Subject: Slider for our transfer stations

We build small assembly machines and need a slim electric ball screw slider that carries a tool plate between two stations 450 mm apart. We would take 10,000 a year. It always lies flat, and it need not hold its place with the power off.

The table carries 10 kg at 200 mm/s, accelerates at 2.5 m/s² and pushes with 40 N. Overhanging tools put 20 N m on it in roll, or 10 N m in pitch or yaw. Lost motion may be 0.1 mm at most. Sliders stand side by side, so each may be 45 mm wide, 55 mm high and 720 mm long without its lead. Mass is limited to 2 kg.

Our bed has ten M3 threads in two rows 34 mm apart, at 100 mm pitch. A 3 mm pin stands 4 mm proud, 47.5 mm past the last pair toward the drive end and 7.5 mm right of centre, looking that way. The tool plate has four M4 screws, 24 mm apart along the travel and 28 mm across, and two 3 mm pins 28 mm apart across the middle. We earth each axis with an M4 screw.

Our 24 V controller drives a two-phase stepper at up to 1 A a phase and reads an encoder of 800 pulses a turn. It finds zero by creeping to an end stop until the motor stalls. Its cable takes a Micro-Fit 2x6 plug, which must reach at least 150 mm from the slider.

The machines run at 5 to 40 °C, and dry dust and crumbs fall from above. These must not reach the screw or the guide anywhere along the travel. Our fitters must be able to regrease the slider on the machine, and to change the motor without disturbing the screw's bearings.

**Design reasoning**

**What the numbers ask for**

Roll is the hard load. The weight is only about 100 N, but 20 N m must pass through a table that stands in a slot. Accelerating 10 kg takes 25 N, so the 40 N push sizes the drive. The stations are 450 mm apart; I allow 456 mm between stops, so the table works 3 mm clear of each.

**Where the motor goes**

A 28 mm square motor beside a 40 mm body makes 68 mm, against 45 allowed. Under a 33 mm high body it makes 61 mm, against 55. So the motor sits in line behind the screw and the axis grows in length, where there is room.

**A screw that does not whirl**

With 5 mm lead, 200 mm/s is 2,400 rpm. A 2 mm lead would need 6,000. The longest free span is 498 mm, from the far bearing to the nut with the table at the motor end. An 8 mm screw has a 6.8 mm root. Taken as merely pinned at both ends, it whirls at (9.87/2π) × 8.7/0.498² = 55 Hz, or 3,300 rpm. A 6 mm screw with a root near 5 mm would whirl near 2,440 rpm, right at running speed.

At 90% efficiency, 40 N needs 40 × 0.005/(2π × 0.9) = 0.035 N m. The stepper gives about 0.09.

Two angular contact bearings at the motor end take thrust both ways. The far bearing slides in its seat, because over 20 K the aluminium body grows about 0.12 mm more than the screw.

**Carrying roll between the bed screws**

The bed's rows leave 30.5 mm between the insides of the base holes. A wide miniature guide has a 30 mm block, which leaves no wall. A 9 mm rail with 20 mm blocks fits a 23 mm cavity. One long block bears about 19.5 N m of roll, just under the load. Two bear 39 N m, or 1.95 times, so I accept the second block's mass. At 40 mm centres they turn 10 N m of pitch into 250 N each.

The table's neck is 10 mm wide in an 11 mm slot. Over its 40 mm length, roll bends it to 20,000/(40 × 10²/6) = 30 MPa. The toes that take the block bolts work harder. On the lifted side each bolt pulls 20,000/(2 × 17.5) = 570 N. It bends half a toe, 11 wide and 2.3 thick, over 3.5 mm: about 206 MPa, against a yield of 240 for 6061-T6. Below the blocks, about four rail screws hold the lifted edge at 20,000/(4 × 4.5) = 1,110 N each, on M3 threads 5 mm deep.

**Closing a slot that the table must cross**

Bellows would shut the slot. If they fold to an eighth they need 65 mm at each end, 130 in all. The room beside the table and the length limit together leave about 105. A steel band costs no length. It is 16 mm wide, lies still on two magnet strips and passes through the table.

Acetal guides lift it 3.6 mm, and curved acetal holders lay it down again. At 0.1 mm thick on a 32 mm radius it bends to 193,000 × 0.1/64 = 300 MPa. I estimate its fatigue limit at 550, still to be tested. The band must be magnetic and springy, so it is hard-rolled 301 stainless. The clamp screws stand outside its edges, so it has no holes.

**Stops that also set zero**

The controller homes by stalling, so no switches are fitted. The nut's nose meets a polyurethane ring in the bearing housing, and a second ring on the table meets the end plate. A run-in with 10 kg at 200 mm/s brings 0.2 J, and I estimate 0.3 J with the turning parts. At roughly 1,000 N/mm that squeezes the ring 0.8 mm, at about 800 N. The guide blocks have 1.75 mm left to the wall.

**A motor that comes off alone**

The housing keeps the bearings, with a retainer on the outer rings and a lock nut on the inner. The motor sits on its own mount, centred by a spigot. Once the covers are off, four screws free both, and the jaw coupling pulls apart at its polyurethane spider. The spider's legs are 0.2 mm wider than their gaps, so there is no free play. The end cover's 23 × 13 mm opening passes the 22 × 11 mm plug once the slit grommet is out.

**How 10,000 a year shapes the pieces**

- The body, table, mount and motor cover are aluminium extrusions, sawn and anodised. All but the cover are also machined. The body's slot admits the cutter for the rail seat.
- The housing and end plate are die-cast in A380, with draft, cored walls and about 0.3 mm of stock on machined faces.
- The holders, guides and spider are injection moulded with a straight pull. The bumpers and grommet are pressed in rubber moulds.
- The end cover, band clamps, retainer and set piece are stamped, and the band is sheared from strip. The lock nut and coupling hubs are turned.
- Rail, blocks, screw, nut, bearings, motor, magnets, plug and screws are bought. The nut and the screw's ends are made to order.

**Order of assembly**

1. Glue in the magnets and screw the rail down through the slot.
2. Press the blocks against the table's shoulder and bolt them. Fit the bumper, screw and nut, then slide this carriage onto the rail.
3. Lay in the guides, thread the band and fit the holders.
4. Add the housing, bearings and retainer. Tighten the lock nut against the hexagon at the screw's far end, then lock it through the hole in the housing's sole.
5. Fit the far bearing and end plate, each end casting tightened with the table run to it. Clamp the band.
6. Fit the coupling, the motor on its mount, and the covers.

**Check against the brief**

- Stations 450 mm apart: met, 456 between stops.
- Speed and acceleration: met for whirling, with 2,400 rpm at 73% of the cautious figure. Motor torque at that speed is to be read from the maker's curve, then tested.
- Push of 40 N: met on the motor's 0.09 N m; to be tested at full speed.
- Roll, pitch and yaw: the guide bears roll 1.95 times over, but only statically; its life needs the blocks' dynamic rating and the buyer's yearly strokes. The toes' 206 MPa leaves out repeated load and the notch of their 0.5 mm fillet, so they must be thickened, and the nut's flange, now 0.35 mm above two of their bolts, must make room. All three loads are to be tested on the complete table.
- Lost motion of 0.1 mm: to be tested. It equals 7.2 degrees of screw turn. The nut's order must limit its axial play.
- Size: met, 40 wide, 46 high and 649.4 long over the cover screws' heads, against 45, 55 and 720.
- Mass: met, 1.75 kg against 2.
- Bed, pin and tool plate: met, at the brief's 34 × 100, 47.5 × 7.5 and 24 × 28 mm.
- Earth screw: to be tested. The end plate has the M4 thread, but paint and anodising may insulate the joints behind it, which must be left bare.
- Controller, plug and lead: met, with 200 mm of lead against 150. The plug's pin order must be asked of the buyer.
- Dust: to be tested. The band overlaps the slot by 2.5 mm a side, but the 0.5 mm gap under the table leads to the open slot and needs a wiping lip.
- 5 to 40 °C: to be tested, since the motor warms a closed cover; its heat must be worked out first.
- Regreasing: met. Two holders and one clamp come off and the band draws back, leaving a grease needle 1.5 mm each side of the screw.
- Motor change: met.
- Volume: the processes suit it; not costed.

**Weak spots and open points**

- Each block is held by its outer two bolts only, because the inner pair lies under the load face.
- The nut's bore cuts into the root of the neck over 13.5 mm; the 34.5 mm left whole bear roll at 35 MPa.
- Tool screws may enter the table by 6.5 mm; beyond about 7 mm they touch the body. The buyer has yet to confirm their length.
- The end plate's two screws both sit below the stop. An 800 N blow tips the plate on its lower edge and pulls the upper screw with about 1,100 N. Its tightening torque, not yet set, must clamp harder.
- There is no brake, so the table can be pushed along when unpowered, which the brief allows.

design.py (build123d, millimetres) builds the pieces and their assembly, and ends with product, the parts list, where each made piece names the folder of its shop programs. Its other words: bodies: what moves as one, the first standing still; joins: how the copies of a body hold; joints: a tree, each at 0 in the pose drawn; flexible: thin and springy; stops: copies that meet at the end of a range; couples: gears, screws, belts and cables; cables: drawn only; order: each copy with the way it comes from, and how far; show: about six seconds of the product at work; stands: false if it is held, hung or bolted down; mounted: what a wall, door or bench holds; along: threaded on before the wire is fixed; bends: pressed aside as the other moves; in_place: wound, tied or threaded where it sits; carries: the load of its use; yearly: how many are made in a year; spec: the ratings, loads, sizes and flows of such a product; harnesses: wires and cables with their ends, holds and runs, cut to length. Part 1 of 2:

FILE: design.py
"""Ball screw slider, size 16, 450 mm stroke, with an in-line stepper motor."""
from math import cos, radians, sin, tan

from build123d import *


# Whole axis
WIDTH, HEIGHT = 40, 46
SOLE_GAP = 0.5  # only the body touches the machine's bed
MID_Z = (HEIGHT + SOLE_GAP) / 2
AXIS_Z = 24
TRAVEL, LEAD = 456, 5
STOCK, SAW_STOCK = 0.3, 0.5  # on faces that are machined
PLAY = 0.04  # off the diameter of spigots
LEAD_IN = 0.3  # chamfer of seats, spigots and journals
CLEAR = {2: 2.4, 2.5: 2.9, 3: 3.4}  # clearance holes by thread

# Body
BODY_L, BODY_H, UPPER_W, LEDGE_H = 530, 33, 27, 19.5
BODY_R, STEP_R, LEDGE_CHAMFER = 2, 0.6, 1
FLUTE_Z, FLUTE_DEPTH = (4.5, 16), 0.5
CAVITY_W, CAVITY_TOP, SLOT_W = 23, 30.5, 11
RELIEF_W, RELIEF_H, RELIEF_Z = 28, 4.4, 10.5  # lightens the ledges
BED_Z, BED_W, BED_DEPTH = 5.5, 9.1, 0.5  # seat of the mini rail 9
MAGNET_W, MAGNET_T, MAGNET_PITCH = 1.5, 1, 14.4  # the strips lie flush under the band's edges
GROOVE_W, KERB_H = 1.6, 0.5  # a kerb keeps each strip from the slot
BASE_HOLE_D, BASE_PITCH, BASE_ROWS, BASE_FIRST, BASE_COUNT = 3.5, 100, 34, 90, 5  # for M3
BASE_HOLES = [(BASE_FIRST + i * BASE_PITCH, s * BASE_ROWS / 2) for s in (-1, 1) for i in range(BASE_COUNT)]
TIE_Y, TIE_LOW, TIE_HIGH, TIE_DEPTH = 14.5, 5.5, 15.5, 9
PLATE_TIES = [(-TIE_Y, TIE_LOW), (TIE_Y, TIE_HIGH)]
HOUSING_TIES = [(s * TIE_Y, z) for s in (-1, 1) for z in (TIE_LOW, TIE_HIGH)]

# Guide: mini rail 9 with two long mini blocks 9, whose static limits add up to 39 Nm of roll and 8 kN
RAIL_L, RAIL_W, RAIL_H, RAIL_PITCH, RAIL_COUNT, RAIL_SINK = 537, 9, 6.5, 20, 27, 3.5
RAIL_HOLES = [((i - (RAIL_COUNT - 1) / 2) * RAIL_PITCH, 0) for i in range(RAIL_COUNT)]
TRACK_Z, TRACK_R = 4.5, 0.8
BLOCK_L, BLOCK_W, BLOCK_H, BLOCK_GAP, BLOCK_TAP, BLOCK_PITCH = 39.9, 20, 10, 2, 3, 40
BLOCK_HOLES = [(x, y) for x in (-8, 8) for y in (-7.5, 7.5)]
BAY_W, BAY_H, BAY_R, BAY_Z, BAY_DEPTH = 22, 11.4, 1.2, 10.5, 5  # for rail, blocks and the bumpers' stroke

# Table
TABLE_L, TABLE_Z, TABLE_UNDER, TABLE_CHAMFER = 40, 40, 33.5, 0.7
WORK_HOLES = [(x, y) for x in (-12, 12) for y in (-14, 14)]  # M4
DOWEL_D, DOWEL_HOLES, HOLE_CHAMFER = 3, [(0, -14), (0, 14)], 0.2
DOWEL_DEPTH = 4  # blind, reamed to 0.5 short of the floor, for pins ISO 2338
FOOT_L, FOOT_W, FOOT_Z, FOOT_TOP = 49, 22, BED_Z + BLOCK_H, 30
SOLE_L, TOE_Z = 62, FOOT_Z + 2.3  # the toes take each block's outer screws, clear of the load face
TOE_HOLES = [(way * (BLOCK_PITCH / 2 + x), y) for way in (-1, 1) for x, y in BLOCK_HOLES if x > 0]
DATUM_H = 1.5  # shoulder for the blocks' datum sides
NECK_W, NECK_TOP, NECK_R, ROOT_R, TUNNEL_D = 10, 32, 2, 1.4, 9
PASSAGE_W, PASSAGE_H, PASSAGE_Z = 17, 1.5, 36  # the band runs through it
KEEL_W, KEEL_H = 6, 1.6  # a groove along the passage stiffens the die's mandrel
HOLDER_TAP, NUT_TAP = 4.9, 6.5  # depths of the M2 holes

# Seal band, its guides, holders and clamps
BAND_W, BAND_T = 16, 0.1
BAND_LIFT, BAND_R, BAND_ANGLE = 3.6, 32, 19  # an elastic wave of 300 MPa that travels with the table
BAND_SLANT = (BAND_LIFT - (2 * BAND_R + BAND_T) * (1 - cos(radians(BAND_ANGLE)))) / sin(radians(BAND_ANGLE))
BAND_SPAN = (2 * BAND_R + BAND_T) * sin(radians(BAND_ANGLE)) + BAND_SLANT * cos(radians(BAND_ANGLE))
TROUGH_X = 37  # from the table's middle to where the band lies down
CREST_X = TROUGH_X - BAND_SPAN
GUIDE_L, GUIDE_W = (FOOT_L - TABLE_L) / 2, 9.8
WING_L, WING_W, WING_H, WING_PLAY = 1.5, 20, 1.2, 0.2  # the holder shuts the guide's wings in
HOLDER_L, HOLDER_R = 15, 1.2
HOLDER_W, HOLDER_TOP = (39.4, 37.4), (39.6, 39.1)  # at the root and at the nose
RAMP_START, RAMP_W, RAMP_ANGLE, LIP_SETBACK = 2, 17.2, 12, 0.4
SHOE_GAP = 0.25  # the holder's underside follows the band and lays it down
SHOE_FLUTES, SHOE_FLUTE_W, SHOE_FLUTE_PITCH, SHOE_WALL = 4, 2.4, 4.7, 2.2
HOLDER_HOLES, HOLDER_SINK_D, HOLDER_SINK = [(y, 36.3) for y in (-14.4, 14.4)], 4.4, 2.4
HOLDER_CORE, HOLDER_WEB, HOLDER_BORE = (6.8, 2.8), 2.2, 2.2
CLAMP_L, CLAMP_W, CLAMP_T, CLAMP_R, CLAMP_PITCH, CLAMP_OFFSET = 24.7, 5.2, 0.8, 2, 19.5, 2.8
CLAMP_HOLE_D, CLAMP_TAP = 2.7, 5.6
BAND_L = BODY_L + 2 * CLAMP_OFFSET + 4

# End plate
PLATE_T, PLATE_R, PLATE_SINK = 7, 2, 3.3
PLATE_DRAFT = 1.8
EARTH_HOLE = (TIE_Y, 6.5)  # M4
PANEL_W, PANEL_H, PANEL_Z, PANEL_DEPTH = 12.5, 5.2, 13.7, 0.3
BOSS_D, BOSS_H, FAR_SEAT_DEPTH = 13, 7.5, 6
POCKETS = [((-15.2, 13.5), 4, 7, 1.8), ((-10, 22.5), 2.6, 6, 1.2), ((10, 22.5), 2.6, 6, 1.2)]

# Bearing housing
HOUSING_L, SLOPE_Z, SLOPE_ANGLE, SLOPE_R = 23, 32.5, 39, 2
HOUSING_DRAFT = 1
NOTCH_L, NOTCH_W, NOTCH_R = 6.5, 26, 2.5
FRONT_WALL, WALL, CORE_DRAFT, SHOULDER_X, SHOULDER_D = 4, 2.2, 2.2, 5, 11
SEAT_BOSS_D, RIB_W, RIB_L, WEB_W, PAD_T = 20, 5.2, 10, 6.6, 5.5  # metal round the bearings and the screws
SPOT_D, SPOT_X = 6, FRONT_WALL - STOCK  # seats of the body screws
SPIGOT_D, SPIGOT_H, SPIGOT_RECESS = 33, 1.5, 2
MOUNT_HOLES = [(y, MID_Z + z) for y in (-7.5, 7.5) for z in (-18, 18)]
MOUNT_TAP, RETAINER_TAP = 8, 7.4
LOCATING_HOLE, LOCATING_DEPTH = (7.5, MOUNT_HOLES[0][0], 0), 5  # blind, in a rib
KEY_HOLE_D = 3  # through the sole, for the driver of the lock nut's set screw

# Motor mount and covers; the motor's seat is NEMA 11
MOUNT_L, COVER_L, END_T, END_R, CORNER_R = 13.5, 71.5, 2, 1, 0.5
COVER_WALL, PORT_W, COVER_TAP = 1.5, 6.2, 9
COVER_HOLES = [(y, MID_Z + z) for y in (-16.3, 16.3) for z in (-19, 19)]
MOTOR_W, MOTOR_L, ENCODER_L, PILOT_D, PILOT_H = 28, 45, 13, 22, 2
MOTOR_PAD, MOTOR_PAD_W = 4.5, WIDTH - 2 * COVER_WALL - 0.8  # reaches into the cover
MOTOR_SINK_D, MOTOR_SINK, MOTOR_TAP = 5, 5, 4
MOTOR_HOLES = [(y, AXIS_Z + z) for y in (-11.5, 11.5) for z in (-11.5, 11.5)]
SHAFT_D, SHAFT_L, SHAFT_FLAT = 5, 10, 2

# Ball screw and its supports
SCREW_D, BALL_D = 8, 1.2
HOLD_FLATS, HOLD_L = 5.5, 5  # a socket on this hexagon at the far end holds the screw against the lock nut's torque
NUT_D, NUT_L, FLANGE_T, FLANGE_H, NUT_CIRCLE, NUT_ANGLE = 14, 13, 3, 8.4, 18.4, 14
NUT_NOSE = 7.5  # meets the bumper
NUT_SEAT = NUT_L + 0.5
NUT_HOLES = [(s * NUT_CIRCLE / 2 * cos(radians(a)), AXIS_Z + NUT_CIRCLE / 2 * sin(radians(a)))
             for s in (-1, 1) for a in (-NUT_ANGLE, NUT_ANGLE)]
FIXED_BORE, FIXED_D, FIXED_W, FIXED_RING = 6, 15, 5, 8.9  # bearing 719/6
FAR_BORE, FAR_D, FAR_W, FAR_RING, FAR_TIGHT = 4, 9, 4, 5.6, 0.005  # bearing 684 on a k5 journal
SEAT_END = SHOULDER_X + 2 * FIXED_W - 0.2  # the outer rings stand proud; the retainer clamps them with 0.6 Nm on each screw
RETAINER_D, RETAINER_BORE, RETAINER_T, RETAINER_PITCH, EAR_R = 26, 13, 2.5, 22, 4.5
LOCK_D, LOCK_L, LOCK_FLATS, LOCK_NOSE_D, LOCK_NOSE_L, LOCK_PITCH = 14.5, 7.5, 13, 8.4, 3, 0.75
SET_PIECE_D, SET_PIECE_T = 1.9, 1  # brass between the set screw and the fine thread
LOCK_SET_PLACE = Location((0, LOCK_FLATS / 2, (LOCK_L + LOCK_NOSE_L) / 2), (-90, 0, 0))
BUMPER_D, BUMPER_BORE, BUMPER_L, BUMPER_SEAT = 14, 9.5, 6, 1  # 95 Shore A; stops the rated load from full speed
BUMPER_SEAT_D = BUMPER_D + 0.1

# Jaw coupling
HUB_D, HUB_L, JAW_L, JAW_BORE, JAW_GAP = 16, 5, 5, 9, 0.5
LEG_W, LEG_TIGHT, SPIDER_D, SPIDER_L, SPIDER_CORE, SPIDER_BORE = 3, 0.2, 15.4, 5.2, 8.4, 5.6

# Leads
LEAD_D, SLEEVE_D, LEAD_Z, LEAD_L = 4, 8.6, 16, 200  # motor and encoder lead share one sleeve
GROMMET_W, GROMMET_H, GROMMET_R = 23, 13, 2  # its opening lets the plug through
GROMMET_LIP, GROMMET_TIGHT, GROMMET_BORE = 1, 0.3, 8
STRAP_W, STRAP_T, STRAP_HEAD = 2.5, 1, 4.5
PLUG_L, PLUG_W, PLUG_H, HOOD_L, HOOD_END = 22, 22, 11, 12, 10.5
MOUTH_W, MOUTH_H, MOUTH_DEPTH, LATCH_W = 19.1, 7.1, 6, 4  # takes a Micro-Fit 2x6 with its latch, one way round

# Stations along the axis; the table stands at its origin, against the motor-end bumper
X_HOUSING = PLATE_T + BODY_L
X_MIDDLE = PLATE_T + BODY_L / 2
X_MOUNT = X_HOUSING + HOUSING_L
X_COVER = X_MOUNT + MOUNT_L
X_MOTOR = X_COVER + MOTOR_PAD
X_END = X_COVER + COVER_L
X_STOP = X_HOUSING + BUMPER_SEAT - BUMPER_L
X_NUT = X_STOP - NUT_NOSE
X_TABLE = X_NUT - FOOT_L / 2
X_BUMPERS = (X_NUT - FOOT_L + BUMPER_SEAT - BUMPER_L, X_STOP)
X_CLAMPS = (PLATE_T - CLAMP_OFFSET, X_HOUSING + CLAMP_OFFSET)
X_FAR = PLATE_T + BOSS_H - FAR_W - 0.5
X_THREAD = X_FAR + FAR_W + 1 + HOLD_L
X_FIXED = X_HOUSING + SHOULDER_X
X_LOCK = X_FIXED + 2 * FIXED_W
X_HUB = X_LOCK + LOCK_L + 0.5
X_MOTOR_HUB = X_HUB + 2 * HUB_L + JAW_L + JAW_GAP
BAND_TAILS = [BAND_L / 2 + way * (X_MIDDLE - X_TABLE) for way in (-1, 1)]
KEY_HOLE = (X_LOCK - X_HOUSING + LOCK_SET_PLACE.position.Z, 0, 0)
PLUG_AT = (X_END - 15, 46, PLUG_H / 2)

ON_BASE = (Align.CENTER, Align.MIN)
STANDING = (Align.CENTER, Align.CENTER, Align.MIN)
HANGING = (Align.CENTER, Align.CENTER, Align.MAX)


def across(x):
    """The cross plane at x; its sketch coordinates are y and z."""
    return Plane.YZ.offset(x)


def facing(x, points, way=1):
    """Places on a cross face that looks toward the motor (1) or away from it (-1)."""
    return [Location((x, y, z), (0, 90 * way, 0)) for y, z in points]


def on_axis(x, way=1):
    return facing(x, [(0, AXIS_Z)], way)[0]


def pair(pitch, z):
    return [(-pitch / 2, z), (pitch / 2, z)]


def symmetric(half):
    """A closed outline from the corners of its right half."""
    return half + [(-y, z) for y, z in reversed(half)]


def corners(sketch, *points):
    """The corners of a symmetric sketch at these points and at their mirror images."""
    return [v for v in sketch.vertices() if any(abs(abs(v.X) - y) + abs(v.Y - z) < 0.01 for y, z in points)]


def body_section():
    side, upper, inner, lip = WIDTH / 2, UPPER_W / 2, CAVITY_W / 2, SLOT_W / 2
    low, high = FLUTE_Z
    floor, groove = BED_Z + BED_DEPTH, BODY_H - MAGNET_T
    kerb, land = (MAGNET_PITCH - GROOVE_W) / 2, (MAGNET_PITCH + GROOVE_W) / 2
    with BuildSketch() as section:
        Polygon(*symmetric([(side, 0), (side, low), (side - FLUTE_DEPTH, low + 1), (side - FLUTE_DEPTH, high - 1),
                            (side, high), (side, LEDGE_H), (upper, LEDGE_H), (upper, BODY_H)]), align=None)
        Polygon(*symmetric([(inner, floor), (inner, CAVITY_TOP), (lip, CAVITY_TOP), (lip, groove + KERB_H), (kerb, groove + KERB_H),
                            (kerb, groove), (land, groove), (land, BODY_H)]), align=None, mode=Mode.SUBTRACT)
        with Locations((0, RELIEF_Z)):
            SlotOverall(RELIEF_W, RELIEF_H, mode=Mode.SUBTRACT)
        chamfer(corners(section, (side, LEDGE_H)), LEDGE_CHAMFER)
        chamfer(corners(section, (side, 0)), 0.3)
        fillet(corners(section, (upper, BODY_H), (inner, floor)), BODY_R)
        fillet(corners(section, (upper, LEDGE_H), (inner, CAVITY_TOP)), STEP_R)
        fillet(corners(section, (lip, CAVITY_TOP)), 1)
        fillet(corners(section, (lip, groove + KERB_H)), 0.6)
    return section.sketch


def make_body():
    with BuildPart() as body:
        extrude(across(0) * body_section(), BODY_L, dir=(1, 0, 0))
        with Locations((BODY_L / 2, 0, BED_Z)):
            Box(BODY_L, BED_W, BED_DEPTH, align=STANDING, mode=Mode.SUBTRACT)
            with Locations(*RAIL_HOLES):
                Hole(3 / 2)
        with Locations(*BASE_HOLES):
            Hole(BASE_HOLE_D / 2)
        with Locations(*facing(0, PLATE_TIES, -1), *facing(BODY_L, HOUSING_TIES)):
            Hole(3 / 2, TIE_DEPTH)
    return body.part


def end_plate_casting():
    joint = PLATE_T + STOCK
    with BuildPart() as casting:
        with BuildSketch(across(joint)):
            Polygon(*symmetric([(WIDTH / 2, SOLE_GAP), (WIDTH / 2, LEDGE_H), (UPPER_W / 2, LEDGE_H),
                                (UPPER_W / 2, BODY_H + 1.5 * STOCK)]), align=None)
        extrude(amount=-joint)
        draft(casting.faces().filter_by(Axis.X, reverse=True), across(joint), -PLATE_DRAFT)
        fillet([e for e in casting.edges() if e.is_interior], STEP_R)
        fillet(casting.faces().sort_by(Axis.X)[0].edges().sort_by(Axis.Z)[1:], PLATE_R)
        fillet([e for e in casting.edges() if PLATE_R + 1 < e.center().X < PLATE_T - 1 and not e.is_interior], 0.8)
        with BuildSketch(across(joint)), Locations((0, AXIS_Z)):
            Circle(BOSS_D / 2 + 2 * STOCK)
        extrude(amount=BOSS_H, taper=PLATE_DRAFT)
        fillet(casting.edges(Select.LAST).sort_by(Axis.X)[0], 0.6)
        with BuildSketch(across(joint + BOSS_H)), Locations((0, AXIS_Z)):
            Circle(FAR_D / 2 - STOCK)
        extrude(amount=-BOSS_H - BAY_DEPTH, taper=3, mode=Mode.SUBTRACT)
        with BuildSketch(across(joint)):
            for middle, width, height, radius in [((0, BAY_Z), BAY_W, BAY_H, BAY_R), *POCKETS]:
                with Locations(middle):
                    RectangleRounded(width, height, radius)
        extrude(amount=-BAY_DEPTH, taper=4.5, mode=Mode.SUBTRACT)
        fillet(casting.edges(Select.LAST).group_by(Axis.X)[0], 0.6)
        with BuildSketch(across(0)), Locations(*PLATE_TIES):
            Circle(SPOT_D / 2 + 0.15)
        extrude(amount=PLATE_SINK, taper=4, mode=Mode.SUBTRACT)
        with BuildSketch(across(0)), Locations((0, PANEL_Z)):
            Rectangle(PANEL_W, PANEL_H)
        extrude(amount=PANEL_DEPTH, taper=15, mode=Mode.SUBTRACT)
    return casting.part


def make_end_plate():
    casting = end_plate_casting()
    with BuildPart() as plate:
        add(casting)
        split(bisect_by=Plane.XY.offset(BODY_H), keep=Keep.BOTTOM)
        split(bisect_by=across(PLATE_T + BOSS_H), keep=Keep.BOTTOM)
        with BuildSketch(across(PLATE_T)), Locations((0, AXIS_Z)):
            Circle(WIDTH)
            Circle(BOSS_D / 2, mode=Mode.SUBTRACT)
        extrude(amount=BOSS_H, mode=Mode.SUBTRACT)
        with Locations(on_axis(PLATE_T + BOSS_H)):
            CounterSinkHole(FAR_D / 2, FAR_D / 2 + LEAD_IN, FAR_SEAT_DEPTH, 90)
        with Locations(*facing(PLATE_T, PLATE_TIES)):
            Hole(CLEAR[3] / 2)
        with Locations(*facing(PLATE_T, [EARTH_HOLE])):
            Hole(4 / 2)
        with Locations((PLATE_T - CLAMP_OFFSET, 0, BODY_H)), GridLocations(0, CLAMP_PITCH, 1, 2):
            Hole(2.5 / 2, CLAMP_TAP)
    return plate.part


def housing_core():
    """The hollow of the housing, between four screw ribs and under the slope."""
    rear = HOUSING_L + STOCK
    roof = [(x, SLOPE_Z - 3 + x * tan(radians(SLOPE_ANGLE))) for x in (rear, NOTCH_L + WALL)]
    with BuildPart() as core:
        with BuildSketch(across(rear)) as mouth:
            with Locations((0, MID_Z)):
                Rectangle(WIDTH - 2 * WALL, HEIGHT - SOLE_GAP - 2 * WALL)
            with Locations(*[(y, z + (1 if z > AXIS_Z else -1)) for y, z in MOUNT_HOLES]):
                SlotOverall(RIB_L + 2, RIB_W, rotation=90, mode=Mode.SUBTRACT)
            rows = mouth.vertices().group_by(Axis.Y)
            fillet(rows[0] + rows[-1], 1.8)
        extrude(amount=FRONT_WALL - rear, taper=CORE_DRAFT)
        with BuildSketch(Plane.XZ):
            Polygon((FRONT_WALL, 0), (rear, 0), *roof, (NOTCH_L + WALL, BODY_H - 1.5), (PAD_T, BODY_H - 3),
                    (PAD_T, BODY_H - 7), (FRONT_WALL, BODY_H - 9), align=None)
        extrude(amount=WIDTH, both=True, mode=Mode.INTERSECT)
        with BuildSketch(across(FRONT_WALL)) as boss:
            with Locations((0, AXIS_Z)):
                Circle(SEAT_BOSS_D / 2 + STOCK)
                Rectangle(WIDTH, WEB_W)
            fillet(boss.vertices().filter_by(lambda v: abs(v.X) < SEAT_BOSS_D * 0.6), 1.5)
        extrude(amount=SEAT_END + STOCK - FRONT_WALL, taper=CORE_DRAFT, mode=Mode.SUBTRACT)
        with BuildSketch(across(FRONT_WALL)):  # the wall behind the guide's bay
            Rectangle(BAY_W + 4, AXIS_Z, align=ON_BASE)
        extrude(amount=2.3, taper=10, mode=Mode.SUBTRACT)
        fillet(core.edges().filter_by(lambda edge: edge.center().X < rear - 1), 0.8)
    return core.part


def housing_casting():
    core = housing_core()
    with BuildPart() as casting:
        with BuildSketch(across(HOUSING_L + STOCK)), Locations((0, MID_Z)):
            Rectangle(WIDTH, HEIGHT - SOLE_GAP)
        extrude(amount=-HOUSING_L - 2 * STOCK)
        draft(casting.faces().filter_by(Axis.X, reverse=True), across(HOUSING_L + STOCK), -HOUSING_DRAFT)
        split(bisect_by=Plane(Location((0, 0, SLOPE_Z), (0, -SLOPE_ANGLE, 0))), keep=Keep.BOTTOM)
        fillet(casting.edges().filter_by(lambda e: abs(e.center().Y) < 1).sort_by(Axis.Z)[-2], SLOPE_R)
        fillet(casting.edges().filter_by(lambda e: abs(e.center().Y) > 1 and 0 < e.center().X < HOUSING_L), CORNER_R)
        add(core, mode=Mode.SUBTRACT)
        with BuildSketch(across(SEAT_END + STOCK)), Locations((0, AXIS_Z)):
            Circle(FIXED_D / 2 - STOCK)
        extrude(amount=SHOULDER_X - SEAT_END, taper=3, mode=Mode.SUBTRACT)
        with BuildSketch(across(-STOCK)), Locations((0, AXIS_Z)):
            Circle(SHOULDER_D / 2 - STOCK)
        extrude(amount=SHOULDER_X + 1.5, taper=4.5, mode=Mode.SUBTRACT)
        with BuildSketch(across(-STOCK)), Locations((0, AXIS_Z)):
            Circle(BUMPER_D / 2 - STOCK)
        extrude(amount=BUMPER_SEAT, taper=15, mode=Mode.SUBTRACT)
        with BuildSketch(across(-STOCK)), Locations((0, BAY_Z)):
            RectangleRounded(BAY_W, BAY_H, BAY_R)
        extrude(amount=BAY_DEPTH, taper=4.5, mode=Mode.SUBTRACT)
        fillet(casting.edges(Select.LAST).group_by(Axis.X)[-1], 0.6)
        with BuildSketch(across(-STOCK)), Locations((0, BODY_H + STOCK)):
            RectangleRounded(NOTCH_W - NOTCH_R, 10, 1.5, align=ON_BASE)
        extrude(amount=NOTCH_L - STOCK, taper=4, mode=Mode.SUBTRACT)
    return casting.part


def make_bearing_housing():
    casting = housing_casting()
    with BuildPart() as housing:
        add(casting)
        split(bisect_by=across(0), keep=Keep.TOP)
        split(bisect_by=across(HOUSING_L), keep=Keep.BOTTOM)
        with Locations(on_axis(HOUSING_L)):
            CounterBoreHole(FIXED_D / 2, SPIGOT_D / 2, SPIGOT_RECESS, HOUSING_L - SHOULDER_X)
        with BuildSketch(across(SEAT_END)), Locations((0, AXIS_Z)):
            Circle(SEAT_BOSS_D / 2 + 1)
            SlotCenterToCenter(RETAINER_PITCH, 10)
        extrude(amount=1, mode=Mode.SUBTRACT)
        with Locations(on_axis(0, -1)):
            CounterBoreHole(SHOULDER_D / 2, BUMPER_SEAT_D / 2, BUMPER_SEAT, SEAT_END)
        with Locations(on_axis(SEAT_END)):
            CounterSinkHole(FIXED_D / 2, FIXED_D / 2 + LEAD_IN, FIXED_W, 90)
        with Locations(*facing(HOUSING_L, HOUSING_TIES)):
            CounterBoreHole(CLEAR[3] / 2, SPOT_D / 2, HOUSING_L - SPOT_X)
        with Locations(*facing(SEAT_END, pair(RETAINER_PITCH, AXIS_Z))):
            Hole(3 / 2, RETAINER_TAP)
        with Locations(*facing(HOUSING_L, MOUNT_HOLES)):
            Hole(2.5 / 2, MOUNT_TAP)
        with BuildSketch(Plane.XY.offset(BODY_H)):
            RectangleRounded(2 * NOTCH_L, NOTCH_W, NOTCH_R)
        extrude(amount=HEIGHT - BODY_H, mode=Mode.SUBTRACT)
        with Locations((CLAMP_OFFSET, 0, BODY_H)), GridLocations(0, CLAMP_PITCH, 1, 2):
            Hole(2.5 / 2, CLAMP_TAP)
        with Locations(LOCATING_HOLE):
            Cylinder(DOWEL_D / 2, LOCATING_DEPTH, align=STANDING, mode=Mode.SUBTRACT)
        with Locations(KEY_HOLE):
            Cylinder(KEY_HOLE_D / 2, 2 * WALL, align=STANDING, mode=Mode.SUBTRACT)
    return housing.part


def motor_outline(radius=CORNER_R):
    with BuildSketch() as outline, Locations((0, MID_Z)):
        RectangleRounded(WIDTH, HEIGHT - SOLE_GAP, radius)
    return outline.sketch


def make_motor_mount():
    with BuildPart() as mount:
        extrude(across(0) * motor_outline(), MOUNT_L)
        with BuildSketch(across(MOUNT_L)), Locations((0, AXIS_Z)):
            Rectangle(MOTOR_PAD_W, MOTOR_W)
        extrude(amount=MOTOR_PAD)
        with Locations(on_axis(0, -1)):
            Cylinder((SPIGOT_D - PLAY) / 2, SPIGOT_H, align=STANDING)
            chamfer(mount.edges().sort_by(Axis.X)[0], LEAD_IN)
            Hole(PILOT_D / 2)
        with Locations(*facing(0, MOTOR_HOLES, -1)):
            CounterBoreHole(CLEAR[2.5] / 2, MOTOR_SINK_D / 2, MOTOR_SINK)
        with Locations(*facing(0, MOUNT_HOLES)):
            Hole(CLEAR[2.5] / 2)
        with Locations(*facing(MOUNT_L, COVER_HOLES)):
            Hole(3 / 2, COVER_TAP)
    return mount.part


def cover_section():
    outline = motor_outline()
    with BuildSketch() as section:
        add(outline)
        with Locations((0, MID_Z)):
            Rectangle(WIDTH - 2 * COVER_WALL, HEIGHT - SOLE_GAP - 2 * COVER_WALL, mode=Mode.SUBTRACT)
        for hole, turn in zip(COVER_HOLES, (0, 270, 90, 180)):  # open screw ports
            with Locations(Location(hole, turn)):
                RectangleRounded(PORT_W, PORT_W, COVER_WALL)
                Circle(CLEAR[3] / 2, mode=Mode.SUBTRACT)
                Rectangle(4, 4, align=Align.MIN, mode=Mode.SUBTRACT)
    return section.sketch


def make_motor_cover():
    with BuildPart() as cover:
        extrude(across(0) * cover_section(), COVER_L, dir=(1, 0, 0))
    return cover.part


def make_end_cover():
    with BuildPart() as cover:
        extrude(motor_outline(END_R), END_T)
        with Locations(*COVER_HOLES):
            Hole(CLEAR[3] / 2)
        with BuildSketch(), Locations((0, LEAD_Z)):
            RectangleRounded(GROMMET_W, GROMMET_H, GROMMET_R)
        extrude(amount=END_T, mode=Mode.SUBTRACT)
    return cover.part


def table_section(stock=0):
    side, foot, neck, datum = WIDTH / 2, FOOT_W / 2, NECK_W / 2, BLOCK_W / 2 - stock
    with BuildSketch() as passage:
        Polygon(*symmetric([(KEEL_W / 2 - KEEL_H, PASSAGE_Z - KEEL_H), (KEEL_W / 2, PASSAGE_Z), (PASSAGE_W / 2, PASSAGE_Z),
                            (PASSAGE_W / 2, PASSAGE_Z + PASSAGE_H)]), align=None)
        fillet(passage.vertices(), 0.7)
    with BuildSketch() as section:
        Polygon(*symmetric([(foot, FOOT_Z - stock), (foot, FOOT_TOP), (neck, FOOT_TOP), (neck, TABLE_UNDER),
                            (side, TABLE_UNDER), (side, TABLE_Z + stock)]), align=None)
        with Locations((-foot, FOOT_Z - DATUM_H)):
            Rectangle(foot - datum, DATUM_H, align=Align.MIN)
        chamfer(corners(section, (side, TABLE_Z + stock)), TABLE_CHAMFER + stock)
        fillet(corners(section, (foot, FOOT_TOP), (side, TABLE_UNDER)), CORNER_R)
        fillet(corners(section, (neck, FOOT_TOP)), ROOT_R)
        fillet(corners(section, (neck, TABLE_UNDER)), NECK_R)
        add(passage.sketch, mode=Mode.SUBTRACT)
        with Locations((0, AXIS_Z)):
            Circle(TUNNEL_D / 2, mode=Mode.SUBTRACT)
    return section.sketch


def make_table():
    section = table_section()
    with BuildPart() as table:
        extrude(across(0) * section, SOLE_L / 2, both=True)
        with BuildSketch(Plane.XZ) as side:
            Polygon(*symmetric([(SOLE_L, 0), (SOLE_L, TOE_Z), (FOOT_L / 2, TOE_Z), (FOOT_L / 2, NECK_TOP),
                                (TABLE_L / 2, NECK_TOP), (TABLE_L / 2, HEIGHT)]), align=None)
            fillet(corners(side, (FOOT_L / 2, TOE_Z)), CORNER_R)
        extrude(amount=WIDTH, both=True, mode=Mode.INTERSECT)
        with Locations((0, 0, TABLE_Z)):
            with Locations(*WORK_HOLES):
                CounterSinkHole(4 / 2, 4 / 2 + HOLE_CHAMFER, counter_sink_angle=90)
            with Locations(*DOWEL_HOLES):
                CounterSinkHole(DOWEL_D / 2, DOWEL_D / 2 + HOLE_CHAMFER, DOWEL_DEPTH, 90)
        with Locations(*TOE_HOLES):
            Hole(CLEAR[3] / 2)
        with Locations(on_axis(-FOOT_L / 2, -1)):
            CounterBoreHole(TUNNEL_D / 2, BUMPER_SEAT_D / 2, BUMPER_SEAT)
        with Locations(on_axis(FOOT_L / 2)):
            Hole(NUT_D / 2, NUT_SEAT)
        with Locations(*facing(FOOT_L / 2, NUT_HOLES)):
            Hole(2 / 2, NUT_TAP)
        for way in (-1, 1):
            with Locations(*facing(way * TABLE_L / 2, HOLDER_HOLES, way)):
                Hole(2 / 2, HOLDER_TAP)
    return table.part


def holder_hollow():
    """The room for the rising band, under the curved shoe that lays it down."""
    with BuildPart() as hollow:
        with BuildSketch(across(0)), Locations((0, TABLE_UNDER)):
            Rectangle(PASSAGE_W + 0.5, PASSAGE_W)
        extrude(amount=HOLDER_L, taper=1)
        with BuildSketch(Plane.XZ), Locations((TROUGH_X - TABLE_L / 2, BODY_H + BAND_T + SHOE_GAP + BAND_R)):
            Circle(BAND_R)
        extrude(amount=WIDTH, both=True, mode=Mode.SUBTRACT)
        with BuildSketch(ramp_plane().offset(-RAMP_START)), Locations((0, -SHOE_WALL)):
            with GridLocations(SHOE_FLUTE_PITCH, 0, SHOE_FLUTES, 1):  # flutes keep the wall even and hold grease
                Rectangle(SHOE_FLUTE_W, 4, align=(Align.CENTER, Align.MAX))
        extrude(amount=HOLDER_L - 2.5, taper=1)
    return hollow.part


def ramp_plane():
    return Plane(Location((RAMP_START, 0, HOLDER_TOP[0] - 0.05), (0, RAMP_ANGLE, 0)) * Plane.YZ.location)


def make_band_holder():
    lip, ramp, hollow = HOLDER_L - LIP_SETBACK, ramp_plane(), holder_hollow()
    with BuildPart() as holder:
        for x, width, top, under in zip((0, HOLDER_L), HOLDER_W, HOLDER_TOP, (TABLE_UNDER - 0.15, TABLE_UNDER)):
            with BuildSketch(across(x)), Locations((0, under)):
                Rectangle(width, top - under, align=ON_BASE)
        loft()
        fillet(holder.edges().filter_by(lambda e: e.center().X > 1 and e.center().Z > TABLE_UNDER + 1), HOLDER_R)
        with BuildSketch(ramp.offset(-1)):
            Polygon(*symmetric([(RAMP_W / 2, 0), (RAMP_W / 2 + 2, 3)]), align=None)
        with BuildSketch(ramp.offset(HOLDER_L)):
            Polygon(*symmetric([(RAMP_W / 2 - 1.4, 0), (RAMP_W / 2 + 0.6, 3)]), align=None)
        loft(mode=Mode.SUBTRACT)
        with BuildSketch(across(HOLDER_L)), Locations((0, PASSAGE_Z)):
            Rectangle(RAMP_W + 0.6, 10)
        extrude(amount=-LIP_SETBACK, taper=10, mode=Mode.SUBTRACT)
        nose = holder.edges().filter_by(lambda e: e.center().X > lip - 0.1 and abs(e.center().Y) < 1)
        fillet(nose.sort_by(Axis.Z)[-1], 0.8)
        add(hollow, mode=Mode.SUBTRACT)
        with BuildSketch(across(0)), Locations((0, TABLE_UNDER)):
            Rectangle(WING_W + 2 * WING_PLAY, 2 * (WING_H + WING_PLAY))
        extrude(amount=WING_L + WING_PLAY, mode=Mode.SUBTRACT)
        with BuildSketch(across(0)), Locations(*HOLDER_HOLES):
            SlotOverall(*HOLDER_CORE)
        extrude(amount=HOLDER_L - HOLDER_SINK - HOLDER_WEB, taper=1, mode=Mode.SUBTRACT)
        with BuildSketch(across(HOLDER_L)), Locations(*HOLDER_HOLES):
            Circle(HOLDER_SINK_D / 2)
        extrude(amount=-HOLDER_SINK, taper=1, mode=Mode.SUBTRACT)
        with Locations(*facing(0, HOLDER_HOLES)):
            Hole(HOLDER_BORE / 2)
    return holder.part


def band_side(length):
    """The band from the table's middle outward, seen from the side: over the guide and down onto the body."""
    with BuildSketch() as side:
        with BuildLine():
            ends = []
            for t in (0, BAND_T):
                crest = JernArc((CREST_X, BODY_H + BAND_LIFT + t), (1, 0), BAND_R + t, -BAND_ANGLE)
                slant = PolarLine(crest @ 1, BAND_SLANT, -BAND_ANGLE)
                trough = JernArc(slant @ 1, slant % 1, BAND_R + BAND_T - t, BAND_ANGLE)
                ends.append((Line(crest @ 0, crest @ 0 - (CREST_X, 0)) @ 1, Line(trough @ 1, (length, BODY_H + t)) @ 1))
            for under, over in zip(*ends):
                Line(under, over)
        make_face()
    return side.sketch


def make_seal_band():
    with BuildPart() as band:
        for turn, tail in zip((180, 0), BAND_TAILS):
            extrude(Rot(0, 0, turn) * (Plane.XZ * band_side(tail)), BAND_W / 2, both=True)
    return band.part


def make_band_guide():
    with BuildPart() as guide:
        with BuildSketch(across(0)), Locations((0, NECK_TOP)):
            Rectangle(GUIDE_W, TABLE_Z - NECK_TOP, align=ON_BASE)
        extrude(amount=GUIDE_L, taper=0.6)
        with BuildSketch(Plane.XZ), Locations((CREST_X - TABLE_L / 2, BODY_H + BAND_LIFT - BAND_R)):
            Circle(BAND_R)
        extrude(amount=GUIDE_W, both=True, mode=Mode.INTERSECT)
        with Locations((WING_L / 2, 0, TABLE_UNDER)):
            Box(WING_L, WING_W, WING_H, align=STANDING)
    return guide.part


def make_band_clamp():
    with BuildPart() as clamp:
        with BuildSketch():
            RectangleRounded(CLAMP_W, CLAMP_L, CLAMP_R)
        extrude(amount=CLAMP_T)
        with GridLocations(0, CLAMP_PITCH, 1, 2):
            Hole(CLAMP_HOLE_D / 2)
    return clamp.part


def make_bearing_retainer():
    ear, rim = RETAINER_PITCH / 2, RETAINER_D / 2
    u = (rim - EAR_R) / ear
    v = (1 - u * u) ** 0.5
    with BuildPart() as retainer:
        with BuildSketch():
            Polygon(*symmetric([(rim * u, -rim * v), (ear + EAR_R * u, -EAR_R * v), (ear + EAR_R * u, EAR_R * v),
                                (rim * u, rim * v)]), align=None)
            Circle(rim)
            with GridLocations(RETAINER_PITCH, 0, 2, 1):
                Circle(EAR_R)
        extrude(amount=RETAINER_T)
        Hole(RETAINER_BORE / 2)
        with GridLocations(RETAINER_PITCH, 0, 2, 1):
            Hole(CLEAR[3] / 2)
    return retainer.part


def make_lock_nut():
    with BuildPart() as nut:
        with BuildSketch(Plane.XY.offset(LOCK_NOSE_L)):
            RegularPolygon(LOCK_FLATS / 2, 6, major_radius=False)
            Circle(LOCK_D / 2, mode=Mode.INTERSECT)
        extrude(amount=LOCK_L - LOCK_NOSE_L)
        Cylinder(LOCK_NOSE_D / 2, LOCK_NOSE_L, align=STANDING)
        Hole(FIXED_BORE / 2)
        with Locations(LOCK_SET_PLACE):
            Hole(2.5 / 2, LOCK_FLATS / 2)
    return nut.part


def make_set_piece():
    with BuildPart() as piece:
        Cylinder(SET_PIECE_D / 2, SET_PIECE_T, align=STANDING)
    return piece.part


def make_coupling_hub():
    with BuildPart() as hub:
        Cylinder(HUB_D / 2, HUB_L, align=STANDING)
        with BuildSketch(Plane.XY.offset(HUB_L)):
            with PolarLocations(0, 2), Locations((LEG_W / 2, LEG_W / 2)):
                Rectangle(HUB_D, HUB_D, align=Align.MIN)
            Circle(HUB_D / 2, mode=Mode.INTERSECT)
            Circle(JAW_BORE / 2, mode=Mode.SUBTRACT)
        extrude(amount=JAW_L)
        Hole(SHAFT_D / 2)
        with Locations(*facing(HUB_D / 2, [(0, HUB_L / 2)])):
            Hole(2.5 / 2, HUB_D / 2)
    return hub.part


def make_spider():
    with BuildPart() as spider:
        with BuildSketch():
            Circle(SPIDER_CORE / 2)
            for turn in (0, 90):  # the legs are squeezed between the jaws, so there is no backlash
                RectangleRounded(SPIDER_D, LEG_W + LEG_TIGHT, 0.6, rotation=turn)
        extrude(amount=SPIDER_L)
        chamfer(spider.edges().filter_by(Plane.XY), 0.3)
        Hole(SPIDER_BORE / 2)
    return spider.part


def ring(outer, bore, length):
    with BuildPart() as part:
        Cylinder(outer / 2, length, align=STANDING)
        Hole(bore / 2)
    return part.part


def make_bumper():
    return ring(BUMPER_D, BUMPER_BORE, BUMPER_L)


def make_grommet():
    """A knife slit from its lower edge to the bore lets it onto the finished leads; the slit is not drawn."""
    with BuildPart() as grommet:
        with BuildSketch(Plane.XY.offset(-GROMMET_LIP), Plane.XY.offset(END_T)):
            RectangleRounded(GROMMET_W, GROMMET_H, GROMMET_R)
            offset(amount=GROMMET_LIP)
        extrude(amount=GROMMET_LIP)
        rims = grommet.edges().group_by(Axis.Z)
        fillet(rims[0] + rims[-1], 0.5)
        with BuildSketch():
            RectangleRounded(GROMMET_W, GROMMET_H, GROMMET_R)
            offset(amount=GROMMET_TIGHT / 2)
        extrude(amount=END_T)
        Hole(GROMMET_BORE / 2)
    return grommet.part


def make_cable_tie():
    """Drawn tight round the leads behind the grommet, it takes a pull on them."""
    with BuildPart() as tie:
        with BuildSketch():
            Circle(SLEEVE_D / 2 + STRAP_T)
            Rectangle(STRAP_HEAD, SLEEVE_D / 2 + STRAP_HEAD, align=ON_BASE)
        extrude(amount=-STRAP_W)
        Hole(SLEEVE_D / 2)
    return tie.part


def make_magnet_strip():
    with BuildPart() as strip:
        Box(BODY_L, MAGNET_W, MAGNET_T, align=STANDING)
    return strip.part


def rail_section(play=0):
    with BuildSketch() as section:
        Rectangle(RAIL_W + 2 * play, RAIL_H + play, align=ON_BASE)
        with Locations(*pair(RAIL_W, TRACK_Z)):
            Circle(TRACK_R - play, mode=Mode.SUBTRACT)
    return section.sketch


def make_guide_rail():
    with BuildPart() as rail:
        extrude(across(0) * rail_section(), RAIL_L / 2, both=True)
        with Locations((0, 0, RAIL_H)), Locations(*RAIL_HOLES):
            CounterBoreHole(3.5 / 2, SPOT_D / 2, RAIL_SINK)
    return rail.part


def make_guide_block():
    with BuildPart() as block:
        with Locations((0, 0, BLOCK_H)):
            Box(BLOCK_L, BLOCK_W, BLOCK_H - BLOCK_GAP, align=HANGING)
            with Locations(*BLOCK_HOLES):
                Hole(3 / 2, BLOCK_TAP + 0.5)
        extrude(across(0) * rail_section(0.02), BLOCK_L, both=True, mode=Mode.SUBTRACT)
    return block.part


def make_ball_screw():
    steps = [(FAR_BORE + FAR_TIGHT, X_FAR - 0.5, X_FAR + FAR_W), (FAR_RING - 0.2, X_FAR + FAR_W, X_THREAD),
             (SCREW_D, X_THREAD, X_FIXED), (FIXED_BORE, X_FIXED, X_HUB), (SHAFT_D - 0.02, X_HUB, X_HUB + HUB_L)]
    with BuildPart() as track:
        with BuildLine():
            Helix(LEAD, LEAD, SCREW_D / 2)
        with BuildSketch(Plane.XZ), Locations((SCREW_D / 2, 0)):
            Circle(BALL_D / 2)
        sweep(is_frenet=True)
    with BuildPart() as screw:
        for d, start, end in steps:
            with Locations((0, 0, start)):
                Cylinder(d / 2, end - start, align=STANDING, rotation=(0, 0, 90))
        rims = screw.edges().filter_by(GeomType.CIRCLE).group_by(Axis.Z)
        chamfer([rims[i].sort_by(SortBy.RADIUS)[-1] for i in (0, -2, -1)], LEAD_IN)
        with BuildSketch(Plane.XY.offset(X_THREAD)):
            RegularPolygon(HOLD_FLATS / 2, 6, major_radius=False)
        extrude(amount=-HOLD_L)
        with Locations((SHAFT_FLAT + 1, 0, X_HUB)):
            Box(2, SHAFT_D, HUB_L, align=STANDING, mode=Mode.SUBTRACT)
        with Locations(*[(0, 0, z) for z in range(int(X_THREAD) - 3, X_HOUSING, LEAD)]):
            add(track.part, mode=Mode.SUBTRACT)
    return screw.part


def make_ball_nut():
    with BuildPart() as nut:
        with BuildSketch(across(0)), Locations((0, AXIS_Z)):
            RectangleRounded(FOOT_W, FLANGE_H, 1.5)
        extrude(amount=FLANGE_T)
        with Locations(on_axis(0, -1)):
            Cylinder((NUT_D - PLAY) / 2, NUT_L, align=STANDING)
            Cylinder((NUT_D - PLAY) / 2, NUT_NOSE, align=HANGING)
            chamfer(nut.edges().sort_by(Axis.X)[0], LEAD_IN)
            Hole(SCREW_D / 2)
        with Locations(*facing(0, NUT_HOLES)):
            Hole(CLEAR[2] / 2)
    return nut.part


def make_motor():
    with BuildPart() as motor:
        with BuildSketch(across(0)) as frame, Locations((0, AXIS_Z)):
            Rectangle(MOTOR_W, MOTOR_W)
            chamfer(frame.vertices(), 1.5)
        extrude(amount=MOTOR_L)
        with BuildSketch(across(MOTOR_L)), Locations((0, AXIS_Z)):
            RectangleRounded(MOTOR_W - 1, MOTOR_W - 1, 4)
        extrude(amount=ENCODER_L)
        with Locations(on_axis(0, -1)):
            Cylinder((PILOT_D - PLAY) / 2, PILOT_H, align=STANDING)
            chamfer(motor.edges().sort_by(Axis.X)[0], LEAD_IN)
            Hole(SHAFT_D / 2 + 0.02, MOTOR_L)
        with Locations(*facing(0, MOTOR_HOLES, -1)):
            Hole(2.5 / 2, MOTOR_TAP)
    return motor.part


def make_motor_shaft():
    with BuildPart() as shaft:
        with Locations((0, 0, -SHAFT_L)):
            Cylinder(SHAFT_D / 2 - 0.01, SHAFT_L + MOTOR_L, align=STANDING)
            with Locations((-SHAFT_FLAT - 1, 0)):
                Box(2, SHAFT_D, SHAFT_L - PILOT_H, align=STANDING, mode=Mode.SUBTRACT)
    return shaft.part


def make_plug():
    with BuildPart() as plug:
        with BuildSketch(across(-HOOD_L)):
            RectangleRounded(PLUG_W, PLUG_H, 1.5)
        with BuildSketch(across(0)):
            RectangleRounded(HOOD_END, HOOD_END, 4)
        loft()
        extrude(plug.faces().sort_by(Axis.X)[0], PLUG_L)
        with BuildSketch(across(-HOOD_L - PLUG_L)):
            Rectangle(MOUTH_W, MOUTH_H)
            Rectangle(LATCH_W, MOUTH_H / 2 + 1.2, align=ON_BASE)
        extrude(amount=MOUTH_DEPTH, mode=Mode.SUBTRACT)
    return plug.part


HEADS = {("ISO4762", 2): (3.8, 2, 1.5), ("ISO4762", 2.5): (4.5, 2.5, 2), ("ISO4762", 3): (5.5, 3, 2.5),
         ("ISO7045", 2): (4, 1.6, 2.2), ("ISO7045", 2.5): (5, 2.1, 2.7), ("ISO7045", 3): (5.6, 2.4, 3),
         ("ISO7380", 3): (5.7, 1.65, 2), ("ISO4026", 2.5): (0, 0, 1.3)}  # across, high, key


def make_screw(standard, d, length):
    head, high, key = HEADS[standard, d]
    with BuildPart() as screw:
        if head:
            Cylinder(head / 2, high, align=STANDING)
        if standard == "ISO7045":
            fillet(screw.edges().sort_by(Axis.Z)[-1], 0.4 * d)
        if standard == "ISO7380":
            with Locations((0, 0, -d / 2)):
                Sphere(1.1 * d, mode=Mode.INTERSECT)
        Cylinder(d / 2, length, align=HANGING)
        if key:
            with BuildSketch(Plane.XY.offset(high)):
                if standard == "ISO7045":
                    Rectangle(key, 0.7)
                    Rectangle(0.7, key)
                else:
                    RegularPolygon(key / 2, 6, major_radius=False)
            extrude(amount=-0.45 * d, mode=Mode.SUBTRACT)
    return screw.part

SCREWS = {"Rail screw": ("ISO4762", 3, 8), "Block bolt": ("ISO7380", 3, 5), "Nut screw": ("ISO4762", 2, 8),
          "Holder screw": ("ISO7045", 2, 16), "Body screw": ("ISO4762", 3, 10), "Retainer screw": ("ISO7380", 3, 8),
          "Clamp screw": ("ISO7045", 2.5, 5), "Mount screw": ("ISO4762", 2.5, 20), "Motor screw": ("ISO4762", 2.5, 16),
          "Cover screw": ("ISO7045", 3, 80), "Hub set screw": ("ISO4026", 2.5, 5), "Lock set screw": ("ISO4026", 2.5, 2.5)}

if __name__ == "__main__":
    screw = {name: make_screw(*size) for name, size in SCREWS.items()}
    holder, guide, clamp, block = make_band_holder(), make_band_guide(), make_band_clamp(), make_guide_block()
    hub, bumper, magnet = make_coupling_hub(), make_bumper(), make_magnet_strip()
    fixed_inner, fixed_outer = ring(FIXED_RING, FIXED_BORE, FIXED_W), ring(FIXED_D, FIXED_RING + 0.1, FIXED_W)
    table_ends = [Location((X_TABLE, 0, 0), turn) * Pos(TABLE_L / 2, 0, 0) for turn in (180, 0)]
    hub_places = [on_axis(X_HUB), on_axis(X_MOTOR_HUB, -1)]
    lock_place = on_axis(X_LOCK) * Rot(0, 0, -90)
    fixed_places = [on_axis(X_FIXED), on_axis(X_FIXED + FIXED_W)]
    body_screw_places = facing(PLATE_SINK, PLATE_TIES, -1) + facing(X_HOUSING + SPOT_X, HOUSING_TIES)

    assembly = Compound(children=[
        Location((PLATE_T, 0, 0)) * make_body(),  # Body-1
        Location((0, 0, 0)) * make_end_plate(),  # End plate-1
        Location((X_HOUSING, 0, 0)) * make_bearing_housing(),  # Bearing housing-1
        Location((X_MOUNT, 0, 0)) * make_motor_mount(),  # Motor mount-1
        Location((X_COVER, 0, 0)) * make_motor_cover(),  # Motor cover-1
        Location(across(X_END)) * make_end_cover(),  # End cover-1
        Location(across(X_END)) * Pos(0, LEAD_Z) * make_grommet(),  # Grommet-1
        Location(across(X_END - GROMMET_LIP)) * Pos(0, LEAD_Z) * make_cable_tie(),  # Cable tie-1
        Location((X_TABLE, 0, 0)) * make_table(),  # Table-1
        *[end * holder for end in table_ends],  # Band holder
        *[end * guide for end in table_ends],  # Band guide
        Location((X_TABLE, 0, 0)) * make_seal_band(),  # Seal band-1
        *[Location((x, 0, BODY_H + BAND_T)) * clamp for x in X_CLAMPS],  # Band clamp
        *[Location((X_MIDDLE, y, z)) * magnet for y, z in pair(MAGNET_PITCH, BODY_H - MAGNET_T)],  # Magnet strip
        *[on_axis(x) * bumper for x in X_BUMPERS],  # Bumper
        Location((X_MIDDLE, 0, BED_Z)) * make_guide_rail(),  # Guide rail-1
        *[Location((X_TABLE + x, 0, z)) * block for x, z in pair(BLOCK_PITCH, BED_Z)],  # Guide block
        on_axis(0) * make_ball_screw(),  # Ball screw-1
        Location((X_NUT, 0, 0)) * make_ball_nut(),  # Ball nut-1
        *[place * fixed_inner for place in fixed_places],  # Fixed bearing inner
        *[place * fixed_outer for place in fixed_places],  # Fixed bearing outer
        on_axis(X_FAR) * ring(FAR_RING, FAR_BORE, FAR_W),  # Far bearing inner-1
        on_axis(X_FAR) * ring(FAR_D, FAR_RING + 0.1, FAR_W),  # Far bearing outer-1
        Location(across(X_LOCK)) * Pos(0, AXIS_Z) * make_bearing_retainer(),  # Bearing retainer-1
        lock_place * make_lock_nut(),  # Lock nut-1
        lock_place * LOCK_SET_PLACE * Pos(0, 0, (FIXED_BORE - LOCK_FLATS) / 2) * make_set_piece(),  # Set piece-1
        *[place * hub for place in hub_places],  # Coupling hub
        on_axis(X_HUB + HUB_L) * make_spider(),  # Spider-1
        Location((X_MOTOR, 0, 0)) * make_motor(),  # Motor-1
        on_axis(X_MOTOR) * make_motor_shaft(),  # Motor shaft-1
        Location(PLUG_AT) * make_plug(),  # Plug-1
        *[Location((X_MIDDLE + x, y, BED_Z + RAIL_H - RAIL_SINK)) * screw["Rail screw"] for x, y in RAIL_HOLES],  # Rail screw
        *[Location((X_TABLE + x, y, TOE_Z)) * screw["Block bolt"] for x, y in TOE_HOLES],  # Block bolt
        *[place * screw["Nut screw"] for place in facing(X_NUT + FLANGE_T, NUT_HOLES)],  # Nut screw
        *[end * place * screw["Holder screw"] for end in table_ends for place in facing(HOLDER_L - HOLDER_SINK, HOLDER_HOLES)],  # Holder screw
        *[place * screw["Body screw"] for place in body_screw_places],  # Body screw
        *[place * screw["Retainer screw"] for place in facing(X_LOCK + RETAINER_T, pair(RETAINER_PITCH, AXIS_Z))],  # Retainer screw
        *[Location((x, y, z)) * screw["Clamp screw"] for x in X_CLAMPS for y, z in pair(CLAMP_PITCH, BODY_H + BAND_T + CLAMP_T)],  # Clamp screw
        *[place * screw["Mount screw"] for place in facing(X_COVER, MOUNT_HOLES)],  # Mount screw
        *[place * screw["Motor screw"] for place in facing(X_MOUNT + MOTOR_SINK, MOTOR_HOLES, -1)],  # Motor screw
        *[place * screw["Cover screw"] for place in facing(X_END + END_T, COVER_HOLES)],  # Cover screw
        *[place * Location((SHAFT_FLAT + 5, 0, HUB_L / 2), (0, 90, 0)) * screw["Hub set screw"] for place in hub_places],  # Hub set screw
        lock_place * LOCK_SET_PLACE * screw["Lock set screw"],  # Lock set screw-1
    ])


def copies(name, last, first=1):
    return [f"{name}-{i}" for i in range(first, last + 1)]


def put(names, way, travel):
    return {"put": names, "from": way, "travel": travel}


def thread(male, d, pitch, start, end):
    return {"male": male, "d": d, "pitch": pitch, "from": start, "to": end}


def cable(kind, first_pin, cores):
    return {"kind": kind, "d": LEAD_D, "from": "motor", "to": "plug",
            "cores": [[net, str(pin), str(pin), colour, amps] for pin, (net, colour, amps) in enumerate(cores, first_pin)]}


REAR, FRONT, ABOVE, BELOW = [1, 0, 0], [-1, 0, 0], [0, 0, 1], [0, 0, -1]
BALL_SCREW = "rolled ball screw 8 x 5 C7, its flanged nut and its ends made to order"
STEPPER = "stepper motor NEMA 11, 24 V 22 W 0.09 Nm, with 800 pulse encoder, shaft cut to 10"
FIXED_BEARING = "angular contact ball bearing 719/6, 6 x 15 x 5, of a preloaded back-to-back pair"
LOCKED = {"Body-1": copies("Rail screw", RAIL_COUNT),
          "Guide block-1": copies("Block bolt", 2), "Guide block-2": copies("Block bolt", 4, 3),
          "Table-1": copies("Nut screw", 4) + copies("Holder screw", 4), "Bearing housing-1": copies("Retainer screw", 2),
          "Motor-1": copies("Motor screw", 4), "Lock nut-1": ["Lock set screw-1"],
          "Coupling hub-1": ["Hub set screw-1"], "Coupling hub-2": ["Hub set screw-2"]}  # screws that turn or are shaken

product = {
    "name": "Ball screw slider electric actuator",
    "yearly": 10000,
    "pieces": {
        "Body": {"folder": "body", "material": "aluminium 6063-T6", "finish": "anodised aluminium"},
        "End plate": {"folder": "end_plate", "material": "aluminium A380", "finish": "#a4a6a8 paint"},
        "Bearing housing": {"folder": "bearing_housing", "material": "aluminium A380", "finish": "#a4a6a8 paint"},
        "Motor mount": {"folder": "motor_mount", "material": "aluminium 6063-T6", "finish": "anodised aluminium"},
        "Motor cover": {"folder": "motor_cover", "material": "aluminium 6063-T6", "finish": "anodised aluminium"},
        "End cover": {"folder": "end_cover", "material": "aluminium 5052-H32", "finish": "anodised aluminium"},
        "Table": {"folder": "table", "material": "aluminium 6061-T6", "finish": "#aeb3cf anodised aluminium"},
        "Band holder": {"folder": "band_holder", "material": "acetal (POM)", "finish": "#aeb3cf plastic"},
        "Band guide": {"folder": "band_guide", "material": "acetal (POM)", "finish": "white plastic"},
        "Seal band": {"folder": "seal_band", "material": "stainless spring steel 301", "finish": "stainless steel", "flexible": True},
        "Band clamp": {"folder": "band_clamp", "material": "stainless spring steel 301", "finish": "stainless steel"},
        "Bearing retainer": {"folder": "bearing_retainer", "material": "structural steel S355", "finish": "zinc steel"},
        "Lock nut": {"folder": "lock_nut", "material": "free-cutting steel 11SMnPb30", "finish": "blackened steel",
                     "threads": [thread(False, FIXED_BORE, LOCK_PITCH, [0, 0, 0], [0, 0, LOCK_L])]},
        "Set piece": {"folder": "set_piece", "material": "brass C260", "finish": "brass"},
        "Coupling hub": {"folder": "coupling_hub", "material": "aluminium 6061-T6", "finish": "aluminium"},
        "Spider": {"folder": "spider", "material": "TPU", "finish": "red plastic"},
        "Bumper": {"folder": "bumper", "material": "rubber PU", "finish": "black rubber"},
        "Grommet": {"folder": "grommet", "material": "rubber NBR", "finish": "black rubber"},
        "Magnet strip": {"bought": "flexible ferrite magnet strip 1.5 x 1 x 530", "finish": "black rubber", "grams": 3},
        "Guide rail": {"bought": "miniature linear guide rail 9 x 537", "finish": "steel", "material": "steel", "grams": 200},
        "Guide block": {"bought": "miniature linear ball guide block 9, long", "finish": "steel", "material": "steel", "grams": 26,
                        "threads": [thread(False, 3, 0.5, [x, y, BLOCK_H], [x, y, BLOCK_H - BLOCK_TAP]) for x, y in BLOCK_HOLES]},
        "Ball screw": {"bought": BALL_SCREW, "finish": "steel", "material": "steel", "grams": 200,
                       "threads": [thread(True, SCREW_D, LEAD, [0, 0, X_THREAD], [0, 0, X_HOUSING]),
                                   thread(True, FIXED_BORE, LOCK_PITCH, [0, 0, X_LOCK - 1], [0, 0, X_HUB])]},
        "Ball nut": {"bought": BALL_SCREW, "finish": "steel", "material": "steel", "grams": 22,
                     "threads": [thread(False, SCREW_D, LEAD, [-NUT_L, 0, AXIS_Z], [NUT_NOSE, 0, AXIS_Z])]},
        "Fixed bearing inner": {"bought": FIXED_BEARING, "finish": "steel", "material": "steel", "grams": 1},
        "Fixed bearing outer": {"bought": FIXED_BEARING, "finish": "steel", "material": "steel", "grams": 3},
        "Far bearing inner": {"bought": "BEARING 684"},
        "Far bearing outer": {"bought": "BEARING 684"},
        "Motor": {"bought": STEPPER, "finish": "black paint", "grams": 170,
                  "threads": [thread(False, 2.5, 0.45, [0, y, z], [MOTOR_TAP, y, z]) for y, z in MOTOR_HOLES]},
        "Motor shaft": {"bought": STEPPER, "finish": "steel", "material": "steel", "grams": 8},
        "Plug": {"bought": "Micro-Fit 2x6 cable plug, keyed and latched, with hood, 5 A", "finish": "grey plastic", "grams": 8},
        "Cable tie": {"bought": "cable tie 2.5 x 100, cut short", "finish": "white plastic", "material": "PA6", "grams": 0.2},
        **{name: {"bought": f"{standard} M{d}x{length}", "finish": "zinc steel"} for name, (standard, d, length) in SCREWS.items()},
        "Cover screw": {"bought": "DIN 7985 long pan head screw M3x80", "finish": "zinc steel", "material": "steel",
                        "threads": [thread(True, 3, 0.5, [0, 0, 0], [0, 0, -80])]},
    },
